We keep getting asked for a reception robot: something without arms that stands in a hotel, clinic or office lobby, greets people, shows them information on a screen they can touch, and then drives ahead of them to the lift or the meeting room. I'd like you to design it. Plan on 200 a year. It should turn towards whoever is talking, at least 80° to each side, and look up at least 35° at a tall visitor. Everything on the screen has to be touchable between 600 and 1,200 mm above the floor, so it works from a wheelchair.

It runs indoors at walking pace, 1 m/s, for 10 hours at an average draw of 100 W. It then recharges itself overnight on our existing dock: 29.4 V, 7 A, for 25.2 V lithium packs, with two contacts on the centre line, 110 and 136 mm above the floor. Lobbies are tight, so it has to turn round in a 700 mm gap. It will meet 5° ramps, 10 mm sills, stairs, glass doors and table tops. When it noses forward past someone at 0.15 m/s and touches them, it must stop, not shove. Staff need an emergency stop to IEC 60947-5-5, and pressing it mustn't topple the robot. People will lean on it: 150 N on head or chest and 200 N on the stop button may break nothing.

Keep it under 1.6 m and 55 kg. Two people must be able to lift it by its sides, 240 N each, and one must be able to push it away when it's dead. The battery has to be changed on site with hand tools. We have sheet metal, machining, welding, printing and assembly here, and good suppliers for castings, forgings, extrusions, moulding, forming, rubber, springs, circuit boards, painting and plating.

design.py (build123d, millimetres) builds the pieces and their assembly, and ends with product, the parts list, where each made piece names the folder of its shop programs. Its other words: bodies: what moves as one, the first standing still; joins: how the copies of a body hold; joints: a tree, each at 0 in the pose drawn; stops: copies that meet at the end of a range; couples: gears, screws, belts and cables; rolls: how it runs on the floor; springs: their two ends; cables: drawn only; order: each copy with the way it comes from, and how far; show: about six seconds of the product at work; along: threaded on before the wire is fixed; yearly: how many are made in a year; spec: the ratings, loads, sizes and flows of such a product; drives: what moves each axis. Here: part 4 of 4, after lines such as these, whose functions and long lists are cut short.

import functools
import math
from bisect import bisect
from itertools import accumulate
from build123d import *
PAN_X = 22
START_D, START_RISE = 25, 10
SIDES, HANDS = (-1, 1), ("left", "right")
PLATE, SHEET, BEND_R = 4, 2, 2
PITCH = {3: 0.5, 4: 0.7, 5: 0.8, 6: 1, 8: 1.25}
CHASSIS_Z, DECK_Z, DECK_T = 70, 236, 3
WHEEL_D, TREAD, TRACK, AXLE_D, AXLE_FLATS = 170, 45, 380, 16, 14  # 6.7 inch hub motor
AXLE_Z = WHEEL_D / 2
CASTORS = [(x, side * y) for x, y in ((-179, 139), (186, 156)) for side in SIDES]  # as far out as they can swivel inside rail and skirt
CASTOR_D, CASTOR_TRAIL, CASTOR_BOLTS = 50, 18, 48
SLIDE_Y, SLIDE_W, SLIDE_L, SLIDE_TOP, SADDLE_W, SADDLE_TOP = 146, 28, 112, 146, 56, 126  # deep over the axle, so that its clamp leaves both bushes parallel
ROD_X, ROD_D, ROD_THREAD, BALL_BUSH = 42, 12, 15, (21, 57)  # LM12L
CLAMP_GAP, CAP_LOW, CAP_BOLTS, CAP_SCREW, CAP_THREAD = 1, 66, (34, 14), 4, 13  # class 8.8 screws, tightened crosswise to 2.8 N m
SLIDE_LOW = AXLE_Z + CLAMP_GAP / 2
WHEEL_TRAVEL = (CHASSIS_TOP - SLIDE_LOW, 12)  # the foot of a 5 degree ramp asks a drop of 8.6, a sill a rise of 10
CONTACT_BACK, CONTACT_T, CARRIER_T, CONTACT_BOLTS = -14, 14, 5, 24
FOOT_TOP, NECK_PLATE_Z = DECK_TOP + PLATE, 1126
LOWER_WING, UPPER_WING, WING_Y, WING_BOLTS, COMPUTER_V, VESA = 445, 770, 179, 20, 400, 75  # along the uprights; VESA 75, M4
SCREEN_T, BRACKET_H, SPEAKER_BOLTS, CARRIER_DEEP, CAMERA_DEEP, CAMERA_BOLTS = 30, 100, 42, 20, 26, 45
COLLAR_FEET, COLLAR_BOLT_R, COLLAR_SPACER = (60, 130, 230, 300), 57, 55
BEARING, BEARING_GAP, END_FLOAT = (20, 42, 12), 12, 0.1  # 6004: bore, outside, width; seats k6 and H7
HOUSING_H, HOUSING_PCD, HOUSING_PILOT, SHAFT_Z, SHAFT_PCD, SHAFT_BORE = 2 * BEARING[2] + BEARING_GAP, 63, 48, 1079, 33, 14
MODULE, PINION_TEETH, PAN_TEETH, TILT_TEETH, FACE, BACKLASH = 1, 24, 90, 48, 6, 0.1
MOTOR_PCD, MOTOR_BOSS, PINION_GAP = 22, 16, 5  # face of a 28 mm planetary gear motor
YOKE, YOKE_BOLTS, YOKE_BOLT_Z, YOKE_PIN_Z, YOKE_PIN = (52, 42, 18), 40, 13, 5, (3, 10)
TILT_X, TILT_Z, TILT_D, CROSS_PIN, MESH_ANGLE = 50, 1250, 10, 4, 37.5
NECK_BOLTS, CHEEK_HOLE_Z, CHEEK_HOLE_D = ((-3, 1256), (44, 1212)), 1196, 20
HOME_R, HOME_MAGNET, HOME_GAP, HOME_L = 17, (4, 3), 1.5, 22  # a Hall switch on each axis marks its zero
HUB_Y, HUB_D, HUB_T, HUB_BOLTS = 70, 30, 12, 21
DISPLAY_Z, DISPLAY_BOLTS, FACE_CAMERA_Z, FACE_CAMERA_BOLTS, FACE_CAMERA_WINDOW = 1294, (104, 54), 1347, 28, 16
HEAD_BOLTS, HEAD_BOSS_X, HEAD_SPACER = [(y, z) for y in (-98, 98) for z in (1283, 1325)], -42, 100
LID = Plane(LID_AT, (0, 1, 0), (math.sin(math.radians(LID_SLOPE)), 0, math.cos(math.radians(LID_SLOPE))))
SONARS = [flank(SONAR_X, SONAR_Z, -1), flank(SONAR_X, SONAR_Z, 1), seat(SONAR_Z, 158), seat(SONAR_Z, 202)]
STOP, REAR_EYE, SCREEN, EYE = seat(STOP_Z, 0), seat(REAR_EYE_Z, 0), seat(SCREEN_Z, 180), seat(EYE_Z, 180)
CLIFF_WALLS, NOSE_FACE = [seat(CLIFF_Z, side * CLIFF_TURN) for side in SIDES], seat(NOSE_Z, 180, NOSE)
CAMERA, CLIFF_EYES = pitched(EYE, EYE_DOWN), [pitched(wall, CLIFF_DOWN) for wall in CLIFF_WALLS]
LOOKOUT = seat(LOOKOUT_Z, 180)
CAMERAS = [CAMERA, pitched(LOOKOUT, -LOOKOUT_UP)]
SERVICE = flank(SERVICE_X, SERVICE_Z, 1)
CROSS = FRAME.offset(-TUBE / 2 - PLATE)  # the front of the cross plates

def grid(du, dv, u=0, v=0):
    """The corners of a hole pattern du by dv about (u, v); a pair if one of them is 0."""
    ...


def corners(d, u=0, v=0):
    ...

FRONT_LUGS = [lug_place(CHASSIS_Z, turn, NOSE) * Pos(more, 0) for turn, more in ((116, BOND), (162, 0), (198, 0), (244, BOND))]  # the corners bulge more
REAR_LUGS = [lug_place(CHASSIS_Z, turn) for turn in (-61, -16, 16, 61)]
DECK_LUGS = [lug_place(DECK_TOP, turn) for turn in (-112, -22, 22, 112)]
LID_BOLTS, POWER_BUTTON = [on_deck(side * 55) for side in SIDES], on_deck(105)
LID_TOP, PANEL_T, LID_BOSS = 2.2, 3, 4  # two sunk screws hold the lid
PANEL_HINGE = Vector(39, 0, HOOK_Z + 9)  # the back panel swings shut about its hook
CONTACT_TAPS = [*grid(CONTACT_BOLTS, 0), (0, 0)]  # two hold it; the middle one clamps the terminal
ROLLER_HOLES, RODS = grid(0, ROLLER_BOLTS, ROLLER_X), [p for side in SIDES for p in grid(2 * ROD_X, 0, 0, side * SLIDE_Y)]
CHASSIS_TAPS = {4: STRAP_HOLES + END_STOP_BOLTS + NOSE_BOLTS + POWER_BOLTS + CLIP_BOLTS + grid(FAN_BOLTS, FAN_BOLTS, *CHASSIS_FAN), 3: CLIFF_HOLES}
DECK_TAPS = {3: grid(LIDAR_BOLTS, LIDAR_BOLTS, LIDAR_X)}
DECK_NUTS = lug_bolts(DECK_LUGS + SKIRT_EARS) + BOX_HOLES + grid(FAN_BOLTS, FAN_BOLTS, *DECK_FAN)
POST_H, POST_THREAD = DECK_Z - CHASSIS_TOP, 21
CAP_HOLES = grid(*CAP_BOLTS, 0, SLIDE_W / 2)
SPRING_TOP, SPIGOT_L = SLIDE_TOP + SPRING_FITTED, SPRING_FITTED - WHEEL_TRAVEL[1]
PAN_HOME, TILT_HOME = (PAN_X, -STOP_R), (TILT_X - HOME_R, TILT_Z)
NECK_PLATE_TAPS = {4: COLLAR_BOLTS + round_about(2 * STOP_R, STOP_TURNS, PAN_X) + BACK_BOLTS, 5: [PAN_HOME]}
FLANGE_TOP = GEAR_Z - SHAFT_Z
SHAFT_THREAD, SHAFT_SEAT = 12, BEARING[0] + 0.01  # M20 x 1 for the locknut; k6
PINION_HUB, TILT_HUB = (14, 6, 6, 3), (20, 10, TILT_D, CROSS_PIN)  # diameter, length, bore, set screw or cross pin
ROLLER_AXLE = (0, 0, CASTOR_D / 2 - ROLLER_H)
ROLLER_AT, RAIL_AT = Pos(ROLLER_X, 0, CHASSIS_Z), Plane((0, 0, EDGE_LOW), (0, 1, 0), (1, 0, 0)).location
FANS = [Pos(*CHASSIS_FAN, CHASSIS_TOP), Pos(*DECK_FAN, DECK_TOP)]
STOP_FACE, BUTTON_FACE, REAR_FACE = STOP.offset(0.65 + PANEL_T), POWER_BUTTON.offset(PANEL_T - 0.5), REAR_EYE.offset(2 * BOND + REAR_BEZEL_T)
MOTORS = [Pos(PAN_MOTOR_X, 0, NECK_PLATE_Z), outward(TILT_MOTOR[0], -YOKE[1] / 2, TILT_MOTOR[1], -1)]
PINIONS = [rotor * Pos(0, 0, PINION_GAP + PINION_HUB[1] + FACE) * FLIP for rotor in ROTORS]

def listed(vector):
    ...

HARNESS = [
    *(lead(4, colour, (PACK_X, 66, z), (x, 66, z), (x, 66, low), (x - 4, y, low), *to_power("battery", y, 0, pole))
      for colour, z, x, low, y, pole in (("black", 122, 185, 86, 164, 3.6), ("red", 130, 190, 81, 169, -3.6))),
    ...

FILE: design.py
# ---------------------------------------------------------------- the product
def each(name, *numbers):
    """each("Pin", 3) is Pin-1 to Pin-3; each("Pin", 2, 3) is Pin-2 to Pin-3."""
    first, last = (1, *numbers)[-2:]
    return [f"{name}-{k}" for k in range(first, last + 1)]


def ones(*names):
    return [f"{name}-1" for name in names]


def thread(d, pitch, points, top, bottom, male=False):
    return [{"male": male, "d": d, "pitch": pitch, "from": [x, y, top], "to": [x, y, bottom]} for x, y in points]


def taps(holes_by_size, top, bottom=0):
    return [t for d, points in holes_by_size.items() for t in thread(d, PITCH[d], points, top, bottom)]


def cross_tap(d, start, end):
    return {"male": False, "d": d, "pitch": PITCH[d], "from": list(start), "to": list(end)}


def unit(name, material, finish, grams, threads=None):
    return {"bought": name, "material": material, "finish": finish, "grams": grams, **({"threads": threads} if threads else {})}


def panel_pieces(piece, name, finish, grams, d):
    return {piece: unit(name, "brass", finish, grams, thread(d, 1, [(0, 0)], 0, -12, True)), f"{piece} nut": unit(name, "brass", "nickel", 3, thread(d, 1, [(0, 0)], 3, 0))}


def joined(kind, host, *others):
    return [[other, host, kind] for other in others]


def put(names, way=(0, 0, 1), travel=60):
    return {"put": [names] if isinstance(names, str) else names, "from": listed(way), "travel": travel}


def in_turn(names, way=(0, 0, 1), travel=60):
    return [put(name, way, travel) for name in names]


def washered(place, count, way):
    return in_turn([each(f"{place} washer", count), each(f"{place} screw", count)], way, 20)


def from_sides(names, travel=40):
    """The first half from the left, the rest from the right."""
    return [put(names[:len(names) // 2], LEFT, travel), put(names[len(names) // 2:], RIGHT, travel)]


def group(name, first, *steps):
    return {"group": name, "steps": [{"put": [first]}, *steps]}


def drive_unit(k, name):
    return [group(name, f"Wheel carrier-{k}", *in_turn([each("Ball bush", 2 * k - 1, 2 * k), [f"Hub motor stator-{k}", f"Hub motor rotor-{k}", f"Tyre-{k}"], f"Axle cap-{k}",
                                                        each("Cap screw", 4 * k - 3, 4 * k)], DOWN)), put(f"@{name}", UP, 180)]


UP, DOWN, FRONT, BACK, LEFT, RIGHT = (0, 0, 1), (0, 0, -1), (-1, 0, 0), (1, 0, 0), (0, -1, 0), (0, 1, 0)
WHITE, GREY, BLACK, RAW = "#f1f2f4 paint", "#8a9099 paint", "#1d1f23 paint", "#d8d6d0 plastic"
MADE = {
    ("ABS", WHITE): ("Front skirt", "Rear skirt", "Base shell", "Sonar band", "Chest shell", "Waist shell", "Shoulder", "Slot floor", "Slot wall", "Left pod cover", "Right pod cover",
                     "Collar", "Face shell", "Rear head shell"),
    ("ABS", GREY): ("Deck band", "Back panel", "Left neck shell", "Right neck shell"),
    ("ABS", "#858a94 paint"): ("Head band",),
    ("rubber EPDM", "#f1f2f4 rubber"): ("Chin lip", "Nape lip"),
    ("PA12", GREY): ("Left pylon", "Right pylon"),
    ("PA12", "#33363c paint"): ("Deck lid", "Service panel", "Front carrier", "Lookout hood", "Left cliff holder", "Right cliff holder"),
    ("ABS", "#62676f paint"): ("Rear bezel",),
    ("PA12", "#f08a1c paint"): ("Stop seat",),
    ("PA12", RAW): ("Skirt lug", "Deck lug", "Left band tab", "Right band tab", "Front band tab", "Rear band tab", "Left waist tab", "Right waist tab", "Waist hook", "Back hook", "Lower left lug", "Lower right lug",
                    "Upper left lug", "Upper right lug", "Back lug", "Dock carrier", "Left lid bridge", "Right lid bridge", "Microphone holder", "Skirt ear", "Nose block",
                    "Left sonar holder", "Right sonar holder", "Front right sonar holder", "Front left sonar holder", "Left pod bearer", "Right pod bearer", "Left shoulder block", "Right shoulder block"),
    ("PC", "#15181e plastic"): ("Visor",),
    ("acrylic", "#8f8fe0 plastic"): ("Light guide",),
    ("foam", "black rubber"): ("Battery pad", "Microphone gasket"),
    ("mild steel S235", BLACK): ("Chassis plate", "Edge rail", "Foot plate", "Upright", "Gusset", "Neck plate", "Lower cross plate", "Upper cross plate"),
    ("steel DC01", BLACK): ("Screen bracket",),
    ("mild steel S235", "zinc steel"): ("Axle cap",),
    ("galvanised steel DX51D", "zinc steel"): ("Battery tray", "Battery strap", "Battery stop", "Power bracket"),
    ("alloy steel 42CrMo4", "blackened steel"): ("Tilt shaft",),
    ("hardened shaft steel", "ground steel"): ("Guide rod",),
    ("spring steel", "steel"): ("Wheel spring",),
    ("aluminium 5052-H32", WHITE): ("Deck plate",),
    ("aluminium 5052-H32", "aluminium"): ("Motor cheek", "Idle cheek", "Head cradle"),
    ("aluminium 6061-T6", "aluminium"): ("Post", "Wheel carrier", "Spring cap", "Pan housing", "Bearing spacer", "Yoke foot", "Tilt hub"),
    ("aluminium 7075-T6", "aluminium"): ("Pan shaft", "Pan gear", "Tilt gear"),
    ("brass C360", "brass"): ("Pinion",),
    ("brass C360", "nickel"): ("Dock contact",),
    ("FR4", "green"): ("Power board", "Sensor board", "Neck board"),
}
THREADS = {
    "Chassis plate": taps(CHASSIS_TAPS, PLATE), "Deck plate": taps(DECK_TAPS, DECK_T), "Neck plate": taps(NECK_PLATE_TAPS, PLATE),
    "Post": taps({8: [(0, 0)]}, 0, POST_THREAD) + taps({8: [(0, 0)]}, POST_H, POST_H - POST_THREAD),
    "Wheel carrier": [cross_tap(CAP_SCREW, (x, SLIDE_LOW, y), (x, SLIDE_LOW + CAP_THREAD, y)) for x, y in CAP_HOLES], "Guide rod": taps({6: [(0, 0)]}, 0, ROD_THREAD),
    "Dock contact": taps({3: CONTACT_TAPS}, CONTACT_T, CONTACT_T - 7),
    "Pan housing": taps({4: corners(HOUSING_PCD)}, HOUSING_H, HOUSING_H - 8),
    "Pan shaft": taps({4: corners(SHAFT_PCD)}, FLANGE_TOP, FLANGE_TOP - 6) + thread(BEARING[0], 1, [(0, 0)], 0, SHAFT_THREAD, True),
    "Yoke foot": [cross_tap(4, (x, y, YOKE_BOLT_Z), (x, y - math.copysign(10, y), YOKE_BOLT_Z)) for x, y in grid(YOKE_BOLTS, YOKE[1])],
    "Motor cheek": taps({3: NECK_BOLTS, 5: [TILT_HOME]}, PLATE), "Idle cheek": taps({3: NECK_BOLTS}, PLATE),
    "Tilt hub": taps({4: grid(0, HUB_BOLTS)}, HUB_T),
    "Pinion": [cross_tap(PINION_HUB[3], *((d / 2, 0, FACE + PINION_HUB[1] / 2) for d in PINION_HUB[:3:2]))],
}
STANDARD = {
    "ISO7380 M3x6": ("Cliff sensor screw", "Board screw", "Depth camera screw", "Cradle screw", "Terminal screw"), "ISO7380 M3x8": ("Lidar screw", "Motor screw", "Neck shell screw", "Head screw"),
    "ISO7380 M3x10": ("Contact screw",),
    "ISO7380 M4x6": ("Battery stop screw", "Power bracket screw"), "ISO7380 M4x8": ("Unit screw", "Clip screw", "Strap screw", "Screen screw", "Collar screw", "Service screw"),
    "ISO7380 M4x10": ("Computer screw", "Chest screw", "Back screw", "Nose screw", "Nose block screw", "Shoulder screw"),
    "ISO7380 M4x12": ("Base shell screw", "Skirt screw", "Housing screw", "Cheek screw", "Back lug screw", "Hub screw"),
    "ISO7380 M4x16": ("Waist screw",), "ISO7380 M4x20": ("Fan screw",), "ISO7380 M6x16": ("Castor screw",),
    "ISO4762 M4x6": ("Pan stop screw",), "ISO4762 M4x30": ("Yoke screw", "Cap screw"), "ISO4762 M6x16": ("Rod screw",),
    "ISO4762 M8x20": ("Lower post screw", "Upper post screw"), "ISO4762 M8x25": ("Foot screw",), "ISO10642 M3x10": ("Lid screw",), "ISO7380 M3x20": ("Pod screw",),
    "ISO4026 M3x4": ("Pinion set screw",), "TAPPING 2.9x9.5": ("Loudspeaker screw",), "TAPPING 2.9x6.5": ("Microphone screw", "Cliff holder screw"),
    "ISO2338 3x10": ("Cheek dowel",), "ISO4035 M5": ("Home switch nut",), "MAGNET 4x3": ("Home magnet",),
    "ISO7040 M6": ("Castor nut",), "DIN6799 8": ("Tilt clip",),
    "BEARING 6004": ("Bearing outer ring", "Bearing inner ring"), "MAGNET 12x3": ("Band magnet",), "STANDOFF M3x10": ("Standoff",), "CLINCH M4": ("Deck nut",),
    "INSERT M3x4": ("Pod insert",), "INSERT M3x5": ("Lid insert", "Head insert"), "INSERT M4x6": ("Chest insert", "Back insert", "Nose insert", "Service insert", "Shoulder insert"),
}
HUB_MOTOR = "brushless hub motor 6.7 inch, 24 V 150 W, 4.5 N m, Hall sensors, 4096-count encoder and spring-applied brake 2.5 N m"
CASTOR, ROLLER = "low-noise swivel castor 50 mm, 70 high, trail 18, rated 40 kg", "fixed castor 50 mm with a nylon wheel, 69 high, two-hole plate, rated 50 kg"
FAN = "axial fan 60 x 60 x 15, 12 V, 28 m3/h"
NECK_MOTOR, STOP_BUTTON = "planetary gear motor 28 mm, 24 V, 60 rpm, 0.6 N m, encoder", "emergency stop button 22 mm, low 30 mm head, twist release, 2 NC, light action (trips at 22 N)"
UNITS = {
    "Hub motor stator": unit(HUB_MOTOR, "steel and copper", "steel", 1350), "Hub motor rotor": unit(HUB_MOTOR, "aluminium, steel and magnets", "aluminium", 1100),
    "Tyre": unit(HUB_MOTOR, "rubber", "black rubber", 450),
    "Castor plate": unit(CASTOR, "zinc steel", "zinc steel", 86), "Castor fork": unit(CASTOR, "zinc steel", "zinc steel", 93), "Castor wheel": unit(CASTOR, "rubber", "black rubber", 33),
    "Fan frame": unit(FAN, "PBT", "black plastic", 24), "Fan rotor": unit(FAN, "PBT", "dark grey plastic", 17),
    "Anti-tip bracket": unit(ROLLER, "zinc steel", "zinc steel", 108), "Anti-tip roller": unit(ROLLER, "PA6", "black plastic", 44),
    "Ball bush": unit("linear ball bush 12 x 21 x 57, long, 657 N", "bearing steel", "ground steel", 80),
    "Tilt bush": unit("flanged sintered bush 10 x 16 x 8, flange 22 x 3", "sintered bronze", "bronze", 10),
    "Yoke dowel": unit("slotted spring pin ISO 8752 3 x 16, heavy duty, 6.32 kN", "spring steel", "blackened steel", 0.5),
    "Pan stop pin": unit("slotted spring pin ISO 8752 4 x 12, heavy duty, 11.24 kN", "spring steel", "blackened steel", 0.7),
    "Tilt gear pin": unit("slotted spring pin ISO 8752 4 x 20, heavy duty, 11.24 kN", "spring steel", "blackened steel", 1.2),
    "Tilt hub pin": unit("slotted spring pin ISO 8752 4 x 30, heavy duty, 11.24 kN", "spring steel", "blackened steel", 1.8),
    "Tilt stop pin": unit("hardened dowel pin 6 m6 x 20, steel, ISO 8734", "bearing steel", "ground steel", 4.4),
    **{f"{place} washer": unit("heavy washer M4, DIN 7349, 4.3 x 12 x 1.6, captive on its screw", "steel", "zinc steel", 1.2) for place in ("Skirt", "Base shell", "Screen", "Chest", "Waist")},
    "Terminal washer": unit("spring lock washer M3, DIN 127 B, 3.1 x 6.2 x 0.8, captive on its screw", "spring steel", "zinc steel", 0.13),
    "Ring terminal": unit("insulated crimp ring lug for an M3 screw, 1.5 mm2, 19 A", "copper", "tin", 0.6),
    "Cable clip": {**unit("nylon P-clip 3 mm, 10 wide, M4, black", "PA6", "black plastic", 0.5), "flexible": True},
    "Service clip": {**unit("nylon P-clip 8 mm, 10 wide, M4, black", "PA6", "black plastic", 0.8), "flexible": True},
    "Edge trim": {**unit("rubber edge trim for a 3 mm panel", "rubber EPDM", "black rubber", 7), "flexible": True},
    "Bracket trim": {**unit("rubber edge trim for a 2 mm panel, 40 long", "rubber EPDM", "black rubber", 0.8), "flexible": True},
    "Wing trim": {**unit("rubber edge trim for a 4 mm panel, 20 long", "rubber EPDM", "black rubber", 0.5), "flexible": True},
    "Home switch": unit("Hall proximity sensor M5, 5 V, open collector", "brass", "nickel", 3, thread(5, PITCH[5], [(0, 0)], 0, -HOME_L, True)),
    "Band keeper": unit("self-adhesive steel disc 10 x 0.8, for magnets", "steel", "zinc steel", 0.5),
    "Cable tie": {**unit("cable tie 3.6 x 140, nylon, 180 N", "PA66", "white plastic", 0.7), "flexible": True},
    "Locknut": unit("self-locking shaft nut M20x1", "steel", "steel", 30, thread(BEARING[0], 1, [(0, 0)], 0, -10)),
    "Grommet": {**unit("rubber grommet for a 30 mm hole, 30 x 24, 3 mm panel", "rubber", "black rubber", 4), "flexible": True},
    "Cheek grommet": {**unit("rubber grommet for a 20 mm hole, 20 x 14, 4 mm panel", "rubber", "black rubber", 2), "flexible": True},
    **{name: unit(f"aluminium hexagon spacer M{d} x {length}, male-female", "aluminium", "aluminium", 7, thread(d, PITCH[d], [(0, 0)], 0, -6, True) + taps({d: [(0, 0)]}, length, length - 8))
       for name, d, length in (("Collar spacer", 4, COLLAR_SPACER), ("Head spacer", 3, HEAD_SPACER))},
    "Battery": unit("lithium-ion battery pack 25.2 V 41 Ah with protection circuit (BMS) and thermistor", "cells in a plastic case", "#27508f plastic", 7000),
    "Lidar": unit("lidar 270 degrees, 15 m, 5 V 2 W", "plastic", "black plastic", 190),
    "Navigation computer": unit("fanless navigation computer with inertial unit, 9-36 V 15 W", "aluminium", "dark grey paint", 550),
    "Wheel driver": unit("two-axis brushless servo driver 24 V, 2 x 15 A, RS-485, quick-stop and forward-limit inputs, two brake outputs with a 24 V release input", "aluminium", "black paint", 420),
    "Interaction computer": unit("fanless computer 2.35 GHz with wireless and audio amplifier, 9-36 V 15 W, VESA 75", "aluminium", "dark grey paint", 1100, taps({4: grid(VESA, VESA)}, 0, 8)),
    "Touch screen": unit("open-frame touch screen 15.6 inch, 12 V 12 W, VESA 75", "steel and glass", "#14171c plastic", 2100, taps({4: grid(VESA, VESA)}, 0, 8)),
    "Depth camera": unit("stereo depth camera, USB 5 V 2 W", "aluminium", "black paint", 72, taps({3: grid(CAMERA_BOLTS, 0)}, 0, 4)),
    "Face display": unit("display module 5 inch with USB hub, 5 V 2 W", "glass and FR4", "black plastic", 110, taps({3: grid(*DISPLAY_BOLTS)}, 0, 5)),
    "Face camera": unit("camera module, USB 5 V 1 W", "plastic", "black plastic", 10, taps({3: grid(FACE_CAMERA_BOLTS, 0)}, 0, 5)),
    "Microphone array": unit("six-microphone array, USB 5 V", "FR4", "green plastic", 14),
    "Sonar": unit("ultrasonic range sensor 40 kHz, 5 V", "aluminium and FR4", "black plastic", 9),
    "Cliff sensor": unit("infrared time-of-flight cliff sensor 5 V, 20 to 2000 mm, 100 Hz", "ABS", "black plastic", 4),
    "Safety edge": unit("self-adhesive hollow rubber safety edge 22 x 18 with a chain of NC contacts, 2 mm to trip, 10 mm overtravel", "rubber EPDM", "black rubber", 170),
    "Loudspeaker": unit("speech loudspeaker 2 inch, 4 ohm 5 W", "steel", "black paint", 105),
    "LED strip": unit("side-emitting LED strip 12 V 1.5 W, violet", "polyimide", "white plastic", 4),
    "Neck motor": unit(NECK_MOTOR, "steel and zinc", "steel", 180, taps({3: corners(MOTOR_PCD)}, 0, -5)), "Neck motor shaft": unit(NECK_MOTOR, "steel C45", "steel", 5),
    "Emergency stop body": unit(STOP_BUTTON, "PA6", "black plastic", 14, thread(22, 1.5, [(0, 0)], -0.5, -13, True)), "Emergency stop head": unit(STOP_BUTTON, "PA6", "#d22a18 plastic", 9),
    "Emergency stop nut": unit(STOP_BUTTON, "PA6", "grey plastic", 2, thread(22, 1.5, [(0, 0)], -PANEL_T, -PANEL_T - 6)), "Emergency stop contacts": unit(STOP_BUTTON, "PA6", "grey plastic", 17),
    **panel_pieces("Main switch", "panel key switch 19 mm, 3 positions (push, off, on), 36 V 2 A", "chrome", 32, 19),
    **panel_pieces("Charging socket", "charging socket 16 mm, 3 pins (one inhibits driving), 7 A", "chrome", 14, 16),
    **panel_pieces("Start button", "panel push button 25 mm, momentary, raised, changeover contact, 5 A", "stainless steel", 45, START_D),
    **panel_pieces("Rear sensor", "infrared fisheye camera M14, 170 degrees, USB 5 V 1 W", "black plastic", 12, 14),
}

FRAME_PLATES = ones("Foot plate", "Lower cross plate", "Upper cross plate", "Screen bracket", "Neck plate")
BAND_TABS, WAIST_TABS = ones("Left band tab", "Right band tab", "Front band tab", "Rear band tab"), ones("Left waist tab", "Right waist tab", "Waist hook")
CHEST_LUGS, BRIDGES = ones("Lower left lug", "Lower right lug", "Upper left lug", "Upper right lug"), ones("Left lid bridge", "Right lid bridge")
PYLONS, POD_COVERS = ones("Left pylon", "Right pylon"), ones("Left pod cover", "Right pod cover")
SONAR_HOLDERS = ones("Left sonar holder", "Right sonar holder", "Front right sonar holder", "Front left sonar holder")
CLIFF_HOLDERS = ones("Left cliff holder", "Right cliff holder")
CHEEKS = ones("Motor cheek", "Idle cheek")
BEARERS, SHOULDER_BLOCKS = ones("Left pod bearer", "Right pod bearer"), ones("Left shoulder block", "Right shoulder block")
# Screws in metal that have no nylon-insert nut, and all set screws, get a drop of thread locker, which is not listed as a join
JOINS = [
    *(j for k in (1, 2) for j in joined("weld", f"Upright-{k}", f"Gusset-{k}", *FRAME_PLATES)), *joined("weld", "Foot plate-1", *each("Gusset", 2)),
    ["Edge rail-1", "Chassis plate-1", "weld"], ["Safety edge-1", "Edge rail-1", "glue"],
    ["Bracket trim-1", "Power bracket-1", "glue"], *joined("glue", "Lower cross plate-1", *each("Wing trim", 2)),
    *joined("glue", "Front skirt-1", *each("Skirt lug", 4), "Slot floor-1"), *joined("glue", "Deck plate-1", "Slot wall-1"),
    *joined("glue", "Rear skirt-1", *each("Skirt lug", 5, 8), *each("Skirt ear", 2), "Dock carrier-1"),
    *joined("glue", "Base shell-1", *each("Deck lug", 4), *SONAR_HOLDERS, *CLIFF_HOLDERS, *BAND_TABS, *BRIDGES), *joined("glue", "Deck band-1", *BAND_TABS),
    *joined("glue", "Sonar band-1", *SONAR_HOLDERS), *([f"Sonar-{k}", holder, "glue"] for k, holder in enumerate(SONAR_HOLDERS, 1)),
    ["Home magnet-1", "Pan gear-1", "glue"], ["Home magnet-2", "Tilt gear-1", "glue"], ["Microphone gasket-1", "Microphone holder-1", "glue"],
    *joined("glue", "Chest shell-1", *CHEST_LUGS, "Front carrier-1", "Lookout hood-1"),
    *joined("glue", "Back panel-1", "Back hook-1", *PYLONS, *BEARERS, "Stop seat-1", "Rear bezel-1"), *joined("glue", "Waist shell-1", *WAIST_TABS),
    *joined("glue", "Shoulder-1", "Collar-1", *SHOULDER_BLOCKS), *joined("glue", "Face shell-1", "Visor-1", "Chin lip-1"),
    *joined("glue", "Rear head shell-1", "Band magnet-1", "Microphone holder-1", "Nape lip-1"),
    ["Band keeper-1", "Head band-1", "glue"], ["Band keeper-1", "Band magnet-1", "magnet"], ["Battery pad-1", "Battery stop-1", "glue"],
    ["Cable tie-1", "Lower cross plate-1", "tie"], ["Cable tie-2", "Upper cross plate-1", "tie"],
    *([f"LED strip-{k}", pylon, "glue"] for k, pylon in enumerate(PYLONS, 1)),
    *joined("press", "Deck plate-1", *each("Standoff", 4), *each("Deck nut", len(DECK_NUTS) + 1)), *joined("press", "Power bracket-1", *each("Standoff", 5, 8)),
    *joined("press", "Nose block-1", *each("Nose insert", 2)), *joined("press", "Service panel-1", *each("Service insert", 2)), *joined("press", "Upper cross plate-1", *each("Standoff", 9, 12)),
    *(j for k, lug in enumerate(CHEST_LUGS, 1) for j in joined("press", lug, *each("Chest insert", 2 * k - 1, 2 * k))),
    *(j for k in (1, 2) for j in (*joined("glue", f"Wheel carrier-{k}", *each("Ball bush", 2 * k - 1, 2 * k)), *joined("press", POD_COVERS[k - 1], *each("Pod insert", 2 * k - 1, 2 * k)),
                                  [f"Back insert-{k}", f"Back lug-{k}", "press"], [f"Lid insert-{k}", BRIDGES[k - 1], "press"], [f"Shoulder insert-{k}", SHOULDER_BLOCKS[k - 1], "press"],
                                  [f"Tilt bush-{k}", CHEEKS[k - 1], "press"], [f"Bearing inner ring-{k}", "Pan shaft-1", "press"])),
    *joined("press", "Face shell-1", *each("Head insert", 8)), *joined("press", "Pan gear-1", "Yoke dowel-1", "Pan stop pin-1"),
    ["Yoke dowel-1", "Pan shaft-1", "press"], *joined("press", "Yoke foot-1", "Yoke dowel-1", *each("Cheek dowel", 4)), *joined("press", "Tilt gear-1", "Tilt stop pin-1", "Tilt gear pin-1"),
    *joined("press", "Tilt shaft-1", "Tilt gear pin-1", *each("Tilt hub pin", 2)), *([f"Tilt hub pin-{k}", f"Tilt hub-{k}", "press"] for k in (1, 2)),
]

ORDER = [
    {"put": ["Chassis plate-1"]}, put("Edge rail-1", DOWN), put("Safety edge-1", DOWN),
    *(put([f"Castor {part}-{k}" for part in ("plate", "fork", "wheel")], DOWN) for k in range(1, 5)), put(ones("Anti-tip bracket", "Anti-tip roller"), DOWN),
    put(each("Castor screw", 18), DOWN, 17), put(each("Castor nut", 18)),
    # The rods' screws are tightened last, with the deck on and the carriers right down.
    put(each("Guide rod", 4)), put(each("Rod screw", 4), DOWN), *drive_unit(1, "left drive"), *drive_unit(2, "right drive"),
    *in_turn([each("Wheel spring", 4), each("Spring cap", 4)], UP, 100),
    *in_turn([each("Cliff sensor", 2), each("Cliff sensor screw", 4), ["Fan frame-1", "Fan rotor-1"], each("Fan screw", 4), "Battery tray-1", each("Battery strap", 2)], UP, 100),
    put(each("Strap screw", 4)), put(each("Post", 6), UP, 110), put(each("Lower post screw", 6), DOWN),
    group("nose block", "Nose block-1", put(each("Nose insert", 2), NOSE_FACE.z_dir, 20)), group("power bracket", "Power bracket-1", put(each("Standoff", 5, 8), LEFT, 20), put("Bracket trim-1", BACK, 20)),
    *in_turn(["@nose block", "@power bracket", each("Cable clip", 2), each("Nose block screw", 2) + each("Power bracket screw", 2) + each("Clip screw", 2)]),
    put("Power board-1", RIGHT), put(each("Board screw", 5, 8), RIGHT),
    group("service panel", "Service panel-1", put(each("Service insert", 2), UP, 20), put(ones("Main switch", "Charging socket"), SERVICE.z_dir),
          put(ones("Main switch nut", "Charging socket nut"), -SERVICE.z_dir)),
    group("deck", "Deck plate-1", put(each("Standoff", 4) + each("Deck nut", len(DECK_NUTS)), DOWN), put(f"Deck nut-{len(DECK_NUTS) + 1}"),
          *in_turn(["Slot wall-1", "@service panel", "Service clip-1", "Clip screw-3"], DOWN), put(each("Service screw", 2)),
          *in_turn([ones("Grommet", "Edge trim"), ones("Navigation computer", "Wheel driver", "Sensor board", "Lidar"), ["Fan frame-2", "Fan rotor-2"],
                    each("Unit screw", 8) + each("Board screw", 4) + each("Fan screw", 5, 8) + each("Lidar screw", 4)])),
    put("@deck"), put(each("Upper post screw", 2)),
    group("frame", "Foot plate-1", put(each("Upright", 2)), put(each("Gusset", 2), BACK, 200), put(ones("Lower cross plate", "Upper cross plate"), -CROSS.z_dir),
          put("Screen bracket-1", SCREEN.z_dir), put("Neck plate-1"), put(each("Standoff", 9, 12), -CROSS.z_dir)),
    put("@frame"), put(each("Foot screw", 4)), put("Wing trim-1", -CROSS.y_dir, 20), put("Wing trim-2", CROSS.y_dir, 20),
    *(group(f"cliff eye {k}", holder, *in_turn([f"Cliff sensor-{k + 2}", each("Cliff holder screw", 2 * k - 1, 2 * k)], -eye.z_dir, 20)) for k, holder, eye in zip((1, 2), CLIFF_HOLDERS, CLIFF_EYES)),
    group("base shell", "Base shell-1", *(put(f"Deck lug-{k}", lug.x_axis.direction, 30) for k, lug in enumerate(DECK_LUGS, 1)),
          *(put(f"@cliff eye {k}", -wall.z_dir, 30) for k, wall in enumerate(CLIFF_WALLS, 1)),
          *(put(holder, -plane.z_dir, 30) for holder, plane in zip(SONAR_HOLDERS, SONARS)), put("Sonar band-1", FRONT, 240),
          *(put(f"Sonar-{k}", -plane.z_dir, 30) for k, plane in enumerate(SONARS, 1)), put(BRIDGES, -LID.z_dir, 30),
          *(put(f"Lid insert-{k}", plane.z_dir, 20) for k, plane in enumerate(LID_BOLTS, 1)),
          put("Deck band-1", UP, 200), *(put(tab, way, 30) for tab, way in zip(BAND_TABS, (RIGHT, LEFT, BACK, DOWN)))),
    {"put": ["@base shell"], "path": [[0, 0, 300], [70, 0, 100], [0, 0, 600]]}, *washered("Base shell", 4, UP),
    put("Interaction computer-1", -CROSS.z_dir), put("Neck board-1", CROSS.z_dir), put(each("Computer screw", 4) + each("Board screw", 9, 12), CROSS.z_dir),
    put("Touch screen-1", SCREEN.z_dir), *washered("Screen", 4, -SCREEN.z_dir),

    # Each pan bearing is pressed on by its inner ring, on the bench; the outer rings slide in the housing.
    group("pan bearing", "Pan shaft-1", *in_turn([["Bearing outer ring-2", "Bearing inner ring-2"], "Bearing spacer-1", "Pan housing-1", ones("Bearing outer ring", "Bearing inner ring"), "Locknut-1"], DOWN)),
    {"put": ["@pan bearing"], "path": [[0, 0, -25], [120, 0, 0]]}, put(ones("Neck motor", "Neck motor shaft"), DOWN, 30),
    put(each("Housing screw", 4) + each("Motor screw", 4) + each("Pan stop screw", 2)), put("Home switch-1", DOWN, 15), put("Home switch nut-1"),
    put("Pinion-1"), put("Pinion set screw-1", PINIONS[0].x_axis.direction, 10),
    group("pan gear", "Pan gear-1", put("Pan stop pin-1"), put("Home magnet-1", DOWN)), put("@pan gear"),
    # The cheeks' screws are tightened with the tilt shaft in both bushes.
    *(group(f"cheek {k}", CHEEKS[k - 1], put(f"Tilt bush-{k}", way)) for k, way in ((1, LEFT), (2, RIGHT))),
    group("yoke", "Yoke foot-1", *from_sides(each("Cheek dowel", 4)), *from_sides(["@cheek 1", "@cheek 2"]), put("Tilt shaft-1", LEFT, 120), *from_sides(each("Cheek screw", 4)),
          put(each("Tilt clip", 2), DOWN, 10), put("Cheek grommet-1", RIGHT)),
    put(each("Collar spacer", 4)), {"put": each("Cable tie", 2), "in_place": "tied"},
    *(step for k in (1, 2) for step in (group(f"back lug {k}", f"Back lug-{k}", put(f"Back insert-{k}", STOP.z_dir, 20)), put(f"@back lug {k}"))), put(each("Back lug screw", 2)),
    group("shoulder", "Shoulder-1", put("Collar-1"), *in_turn([SHOULDER_BLOCKS, each("Shoulder insert", 2)], DOWN)),
    put("@shoulder", UP, 200), put(each("Collar screw", 4), UP, 80), put(each("Shoulder screw", 2), DOWN, 20), *in_turn(["@yoke", "Yoke dowel-1", each("Yoke screw", 4)], UP, 140),
    {"put": ["Home switch-2"], "path": [[0, 15, 0], [0, 0, 40]]}, put("Home switch nut-2", LEFT),
    put(["Neck motor-2", "Neck motor shaft-2"], RIGHT, 80), put(each("Motor screw", 5, 8), LEFT), put("Pinion-2", LEFT), put("Pinion set screw-2", UP, 10),
    group("tilt gear", "Tilt gear-1", put(["Tilt stop pin-1", "Home magnet-2"], RIGHT)), put("@tilt gear", LEFT), put("Tilt gear pin-1"),  # the cross pins are squeezed in with pin pliers
    *from_sides(ones("Left neck shell", "Right neck shell"), 90), *from_sides(each("Neck shell screw", 4), 60), *from_sides(each("Tilt hub", 2)), put(each("Tilt hub pin", 2)),
    group("cradle", "Head cradle-1", put(ones("Face display", "Face camera"), FRONT), put(each("Cradle screw", 5, 10), BACK)),
    group("face", "Face shell-1", put("Visor-1", FRONT), put(["Chin lip-1", *each("Head insert", 8)], BACK, 90), put("@cradle", BACK, 90), put(each("Cradle screw", 4) + each("Head spacer", 4), BACK)),
    put("@face", FRONT, 160), *from_sides(each("Hub screw", 4)),
    group("rear head", "Rear head shell-1", *in_turn(["Microphone holder-1", "Microphone gasket-1", "Microphone array-1", each("Microphone screw", 3)], DOWN, 30), put("Band magnet-1", BACK, 20),
          put("Nape lip-1", FRONT, 140)),
    put("@rear head", BACK, 120), put(each("Head screw", 4), BACK, 140), group("band", "Head band-1", put("Band keeper-1", FRONT)), put("@band", BACK, 170),
    # What follows comes off again for service, with the frame, neck and head in place.
    group("carrier", "Front carrier-1", put("Depth camera-1", CAMERA.z_dir), put(each("Depth camera screw", 2), -CAMERA.z_dir),
          *in_turn([each("Loudspeaker", 2), each("Loudspeaker screw", 8)], -EYE.z_dir)),
    group("lookout", "Lookout hood-1", put("Depth camera-2", CAMERAS[1].z_dir), put(each("Depth camera screw", 3, 4), -CAMERAS[1].z_dir)),
    group("chest", "Chest shell-1", put("@lookout", -LOOKOUT.z_dir, 170), put("@carrier", -EYE.z_dir, 170),
          put(CHEST_LUGS[::2], RIGHT), put(CHEST_LUGS[1::2], LEFT), put(each("Chest insert", 8), CROSS.z_dir, 20)),
    put("@chest", FRONT, 220), *washered("Chest", 6, CROSS.z_dir),
    group("waist", "Waist shell-1", *(put(tab, way, 30) for tab, way in zip(WAIST_TABS, (RIGHT, LEFT, FRONT)))),
    {"put": ["@waist"], "path": [[1.5, 0, 10], [60, 0, 64], [200, 0, 0]]}, *washered("Waist", 2, CROSS.z_dir),
    *(group(f"{hand} pod", cover, put(each("Pod insert", 2 * k - 1, 2 * k), way, 20)) for k, hand, cover, way in zip((1, 2), HANDS, POD_COVERS, (RIGHT, LEFT))),
    group("back", "Back panel-1", put("Back hook-1", FRONT), *from_sides(BEARERS[::-1]),
          *in_turn(["Stop seat-1", ones("Emergency stop body", "Emergency stop head")], STOP.z_dir), *in_turn(ones("Emergency stop nut", "Emergency stop contacts"), -STOP.z_dir),
          *in_turn(ones("Rear bezel", "Rear sensor"), REAR_EYE.z_dir), put("Rear sensor nut-1", -REAR_EYE.z_dir, 25),
          *(step for names in (PYLONS, each("LED strip", 2), each("Light guide", 2), ["@left pod", "@right pod"]) for step in from_sides(names)), *from_sides(each("Pod screw", 4)[::-1])),
    {"put": ["@back"], "turn": {"at": listed(PANEL_HINGE), "axis": RIGHT, "angle": 12}, "path": [[1, 0, 11], [260, 0, 0]]}, put(each("Back screw", 2), STOP.z_dir, 20),
    put("Battery-1", BACK, 330), group("battery stop", "Battery stop-1", put("Battery pad-1", FRONT)), put("@battery stop", BACK, 90), put(each("Battery stop screw", 2), UP, 20),
    group("front skirt", "Front skirt-1", *(put(f"Skirt lug-{k}", lug.x_axis.direction, 30) for k, lug in enumerate(FRONT_LUGS, 1)), put("Slot floor-1")),
    put("@front skirt", FRONT, 260), put(each("Nose screw", 2), NOSE_FACE.z_dir, 20),
    group("rear skirt", "Rear skirt-1", *(put(f"Skirt lug-{k}", lug.x_axis.direction, 30) for k, lug in enumerate(REAR_LUGS, 5)),
          put(["Dock carrier-1", *each("Skirt ear", 2)], FRONT), put(each("Dock contact", 2), BACK), put(each("Contact screw", 4) + each("Ring terminal", 2), FRONT), *washered("Terminal", 2, FRONT)),
    put("@rear skirt", BACK, 320), *washered("Skirt", 2, UP),
    group("lid", "Deck lid-1", put("Start button-1", BUTTON_FACE.z_dir), put("Start button nut-1", -BUTTON_FACE.z_dir)),
    put("@lid", LID.z_dir), *(put(f"Lid screw-{k}", plane.z_dir, 20) for k, plane in enumerate(LID_BOLTS, 1)),
]

product = {
    "name": "Indoor reception and guide robot",
    "yearly": 200,
    "pieces": {
        **{name: {"folder": name.lower().replace(" ", "_"), "material": material, "finish": finish, **({"threads": THREADS[name]} if name in THREADS else {})}
           for (material, finish), names in MADE.items() for name in names},
        **{name: {"bought": standard} for standard, names in STANDARD.items() for name in names},
        **UNITS},
    "bodies": {
        "frame": ["Chassis plate-1"],
        **{f"{hand} carrier": [f"Wheel carrier-{k}", f"Axle cap-{k}", f"Hub motor stator-{k}", *each("Ball bush", 2 * k - 1, 2 * k), *each("Cap screw", 4 * k - 3, 4 * k)] for k, hand in enumerate(HANDS, 1)},
        **{f"{hand} wheel": [f"Hub motor rotor-{k}", f"Tyre-{k}"] for k, hand in enumerate(HANDS, 1)},
        **{f"castor {part} {k}": [f"Castor {part}-{k}"] for k in range(1, 5) for part in ("fork", "wheel")},
        "anti-tip roller": ["Anti-tip roller-1"],
        **{f"fan {k}": [f"Fan rotor-{k}"] for k in (1, 2)},
        "stop button": ["Emergency stop head-1"],
        "neck": [*ones("Pan shaft", "Bearing spacer", "Locknut", "Pan gear", "Home magnet", "Yoke dowel", "Pan stop pin", "Yoke foot", "Cheek grommet", "Left neck shell", "Right neck shell"), *CHEEKS, "Neck motor-2", *each("Motor screw", 5, 8),
                 *each("Bearing inner ring", 2), *each("Yoke screw", 4), *each("Cheek screw", 4), *each("Tilt bush", 2), *each("Neck shell screw", 4), *each("Cheek dowel", 4),
                 "Home switch-2", "Home switch nut-2"],
        "head": [*ones("Tilt shaft", "Tilt gear", "Head cradle", "Face display", "Face camera", "Face shell", "Visor", "Rear head shell", "Microphone array", "Microphone holder", "Head band",
                       "Band magnet", "Band keeper", "Microphone gasket", "Tilt stop pin", "Tilt gear pin", "Chin lip", "Nape lip"), "Home magnet-2",
                 *each("Tilt clip", 2), *each("Tilt hub", 2), *each("Tilt hub pin", 2), *each("Hub screw", 4), *each("Cradle screw", 10), *each("Head insert", 8), *each("Head screw", 4),
                 *each("Head spacer", 4), *each("Microphone screw", 3)],
        **{f"{axis} pinion": [f"Neck motor shaft-{k}", f"Pinion-{k}", f"Pinion set screw-{k}"] for k, axis in enumerate(("pan", "tilt"), 1)}},
    "joins": JOINS,
    "joints": [
        *({"name": f"{hand} suspension", "type": "slide", "on": "frame", "moves": f"{hand} carrier", "at": [0, side * SLIDE_Y, AXLE_Z], "axis": UP, "range": WHEEL_TRAVEL} for side, hand in zip(SIDES, HANDS)),
        *({"name": f"{hand} wheel", "type": "hinge", "on": f"{hand} carrier", "moves": f"{hand} wheel", "at": [0, side * TRACK / 2, AXLE_Z], "axis": LEFT} for side, hand in zip(SIDES, HANDS)),
        *({"name": f"castor swivel {k}", "type": "hinge", "on": "frame", "moves": f"castor fork {k}", "at": [x, y, CHASSIS_Z - 8], "axis": UP} for k, (x, y) in enumerate(CASTORS, 1)),
        *({"name": f"castor wheel {k}", "type": "hinge", "on": f"castor fork {k}", "moves": f"castor wheel {k}", "at": [x + CASTOR_TRAIL, y, CASTOR_D / 2], "axis": LEFT} for k, (x, y) in enumerate(CASTORS, 1)),
        {"name": "anti-tip roller", "type": "hinge", "on": "frame", "moves": "anti-tip roller", "at": listed((ROLLER_AT * Pos(ROLLER_AXLE)).position), "axis": LEFT},
        *({"name": f"fan {k}", "type": "hinge", "on": "frame", "moves": f"fan {k}", "at": listed(fan.position), "axis": UP} for k, fan in enumerate(FANS, 1)),
        {"name": "stop button", "type": "slide", "on": "frame", "moves": "stop button", "at": listed(STOP_FACE.origin), "axis": listed(-STOP.z_dir), "range": [0, 5]},
        {"name": "pan", "type": "hinge", "on": "frame", "moves": "neck", "at": [PAN_X, 0, NECK_PLATE_Z], "axis": UP, "range": [-90, 90]},  # the pin meets its stops at 93
        {"name": "pan pinion", "type": "hinge", "on": "frame", "moves": "pan pinion", "at": listed(MOTORS[0].position), "axis": UP},
        {"name": "tilt", "type": "hinge", "on": "neck", "moves": "head", "at": [TILT_X, 0, TILT_Z], "axis": RIGHT, "range": [-5, 40]},  # just inside the stops
        {"name": "tilt pinion", "type": "hinge", "on": "neck", "moves": "tilt pinion", "at": listed(MOTORS[1].position), "axis": RIGHT}],
    "stops": [{"joint": f"{hand} suspension", "at": end, "between": [f"Wheel carrier-{k}", stop]}
              for k, hand in enumerate(HANDS, 1) for end, stop in zip(WHEEL_TRAVEL, ("Chassis plate-1", f"Spring cap-{2 * k}"))],
    "couples": [{"follows": "pan pinion", "drive": "pan", "ratio": -PAN_TEETH / PINION_TEETH, "between": ["Pinion-1", "Pan gear-1"]},
                {"follows": "tilt pinion", "drive": "tilt", "ratio": -TILT_TEETH / PINION_TEETH, "between": ["Pinion-2", "Tilt gear-1"]}],
    "springs": [{"copy": f"Wheel spring-{k}", "from": [f"{HANDS[at[1] > 0]} carrier", [*at, SLIDE_TOP]], "to": ["frame", [*at, SPRING_TOP]]} for k, at in enumerate(RODS, 1)],
    "rolls": {"along": FRONT, "wheels": [*([f"{hand} wheel", f"Tyre-{k}"] for k, hand in enumerate(HANDS, 1)), *([f"castor wheel {k}", f"Castor wheel-{k}"] for k in range(1, 5))]},
    "drives": [*({"joint": f"{hand} wheel", "by": [f"Hub motor stator-{k}", f"Hub motor rotor-{k}"], "rated": 4.5, "peak": 12, "speed": 675, "brake": True} for k, hand in enumerate(HANDS, 1)),  # the wheel driver caps them at 1 m/s
               {"joint": "pan", "by": ["Neck motor-1", "Neck motor shaft-1"], "rated": 2, "peak": 4, "speed": 60},
               {"joint": "tilt", "by": ["Neck motor-2", "Neck motor shaft-2"], "rated": 1.1, "peak": 2.5, "speed": 45}],
    # Rails. Battery, 21 to 29.4 V: 25 A fuse on the power board. Dock contacts and charging socket (29.4 V 7 A) feed it through diodes, so both are dead to the touch; it charges with the key off too.
    #   Logic, 3 A, 5 A fuse: relay K3, whose coil the key feeds; both computers, neck board. K1 and K2 hang on it, so the key stops everything, on the dock as well. K3 drops out at 22 V.
    #   Drives, 17 A, cores of 2.5 mm2: relay K1, after a precharge. Neck, 1.4 A, 3 A fuse: relay K2, which holds itself; only a pulse as the start button is let go pulls it in.
    #   12 V 2 A, converter on the power board: fans, K1, K2, and the touch screen by its own 3 mm lead. 12 V 1 A, converter on the neck board: light strips and its own 5 V.
    #   5 V 1 A, navigation computer: lidar, sensor board.
    #   Brake release, 1 A: with the key at "push" the robot is off, and the pack's reserve or a charger feeds the wheel driver's release input.
    # Stopping. The wheel driver runs only while its quick-stop input has 12 V, through K2's contact and the emergency stop in series (yellow cables); a charger's plug shorts it.
    #   The safety edge opens the driver's forward-limit input: both wheels stop, and only reversing stays free, so the robot backs off.
    #   The emergency stop's other contact drops K2, which cuts the neck at once and stays out until the start button is worked. A timer drops K1 1 s later, and the brakes close.
    # Hub motors with Hall sensors, encoders and brakes: wheel driver (2 x 15 A), by the 6 mm cables through the hollow axles. Wheel driver, power board and sensor board: RS-485 to the navigation computer.
    # The power board reports the volts of pack, drives, dock and charger, and the state of stop loop and edge. Key, fans and safety edge: power board. Sonars and four cliff sensors: sensor board, a lead each.
    # Lidar: USB of the navigation computer, which has Ethernet (blue) to the interaction computer.
    # Pan and tilt motors with encoders: two DRV8871, limited to 0.7 A (1.3 N m), on the neck board, 4 mm cables. Home switches and light strips: neck board, on RS-485 to the interaction computer.
    # The touch screen's data, both depth cameras, loudspeakers, face display, and the rear camera that finds the dock and watches the floor behind: interaction computer. Face camera and microphones: USB hub of the face display.
    "cables": HARNESS,  # they end at their sockets; plugs are not drawn
    "order": ORDER,
    "show": [{"move": {"pan": 70, "tilt": 25}, "seconds": 1.2}, {"light": True, "seconds": 0.4}, {"move": {"pan": 0, "tilt": 0}, "seconds": 1.2},
             {"move": {"roll": 700}, "seconds": 2}, {"move": {"pan": -70, "tilt": 30}, "seconds": 1.2}],
    "spec": {"grams": 45000, "size": [510, 480, 1400], "volts": 25.2, "watts": 100, "run_hours": 10,
             "loads": [{"on": "Rear head shell-1", "newtons": 150, "way": DOWN}, {"on": "Chest shell-1", "newtons": 150, "way": BACK}, {"on": "Stop seat-1", "newtons": 200, "way": listed(-STOP.z_dir)},
                       *({"on": pylon, "newtons": 240, "way": UP} for pylon in PYLONS)]},
}
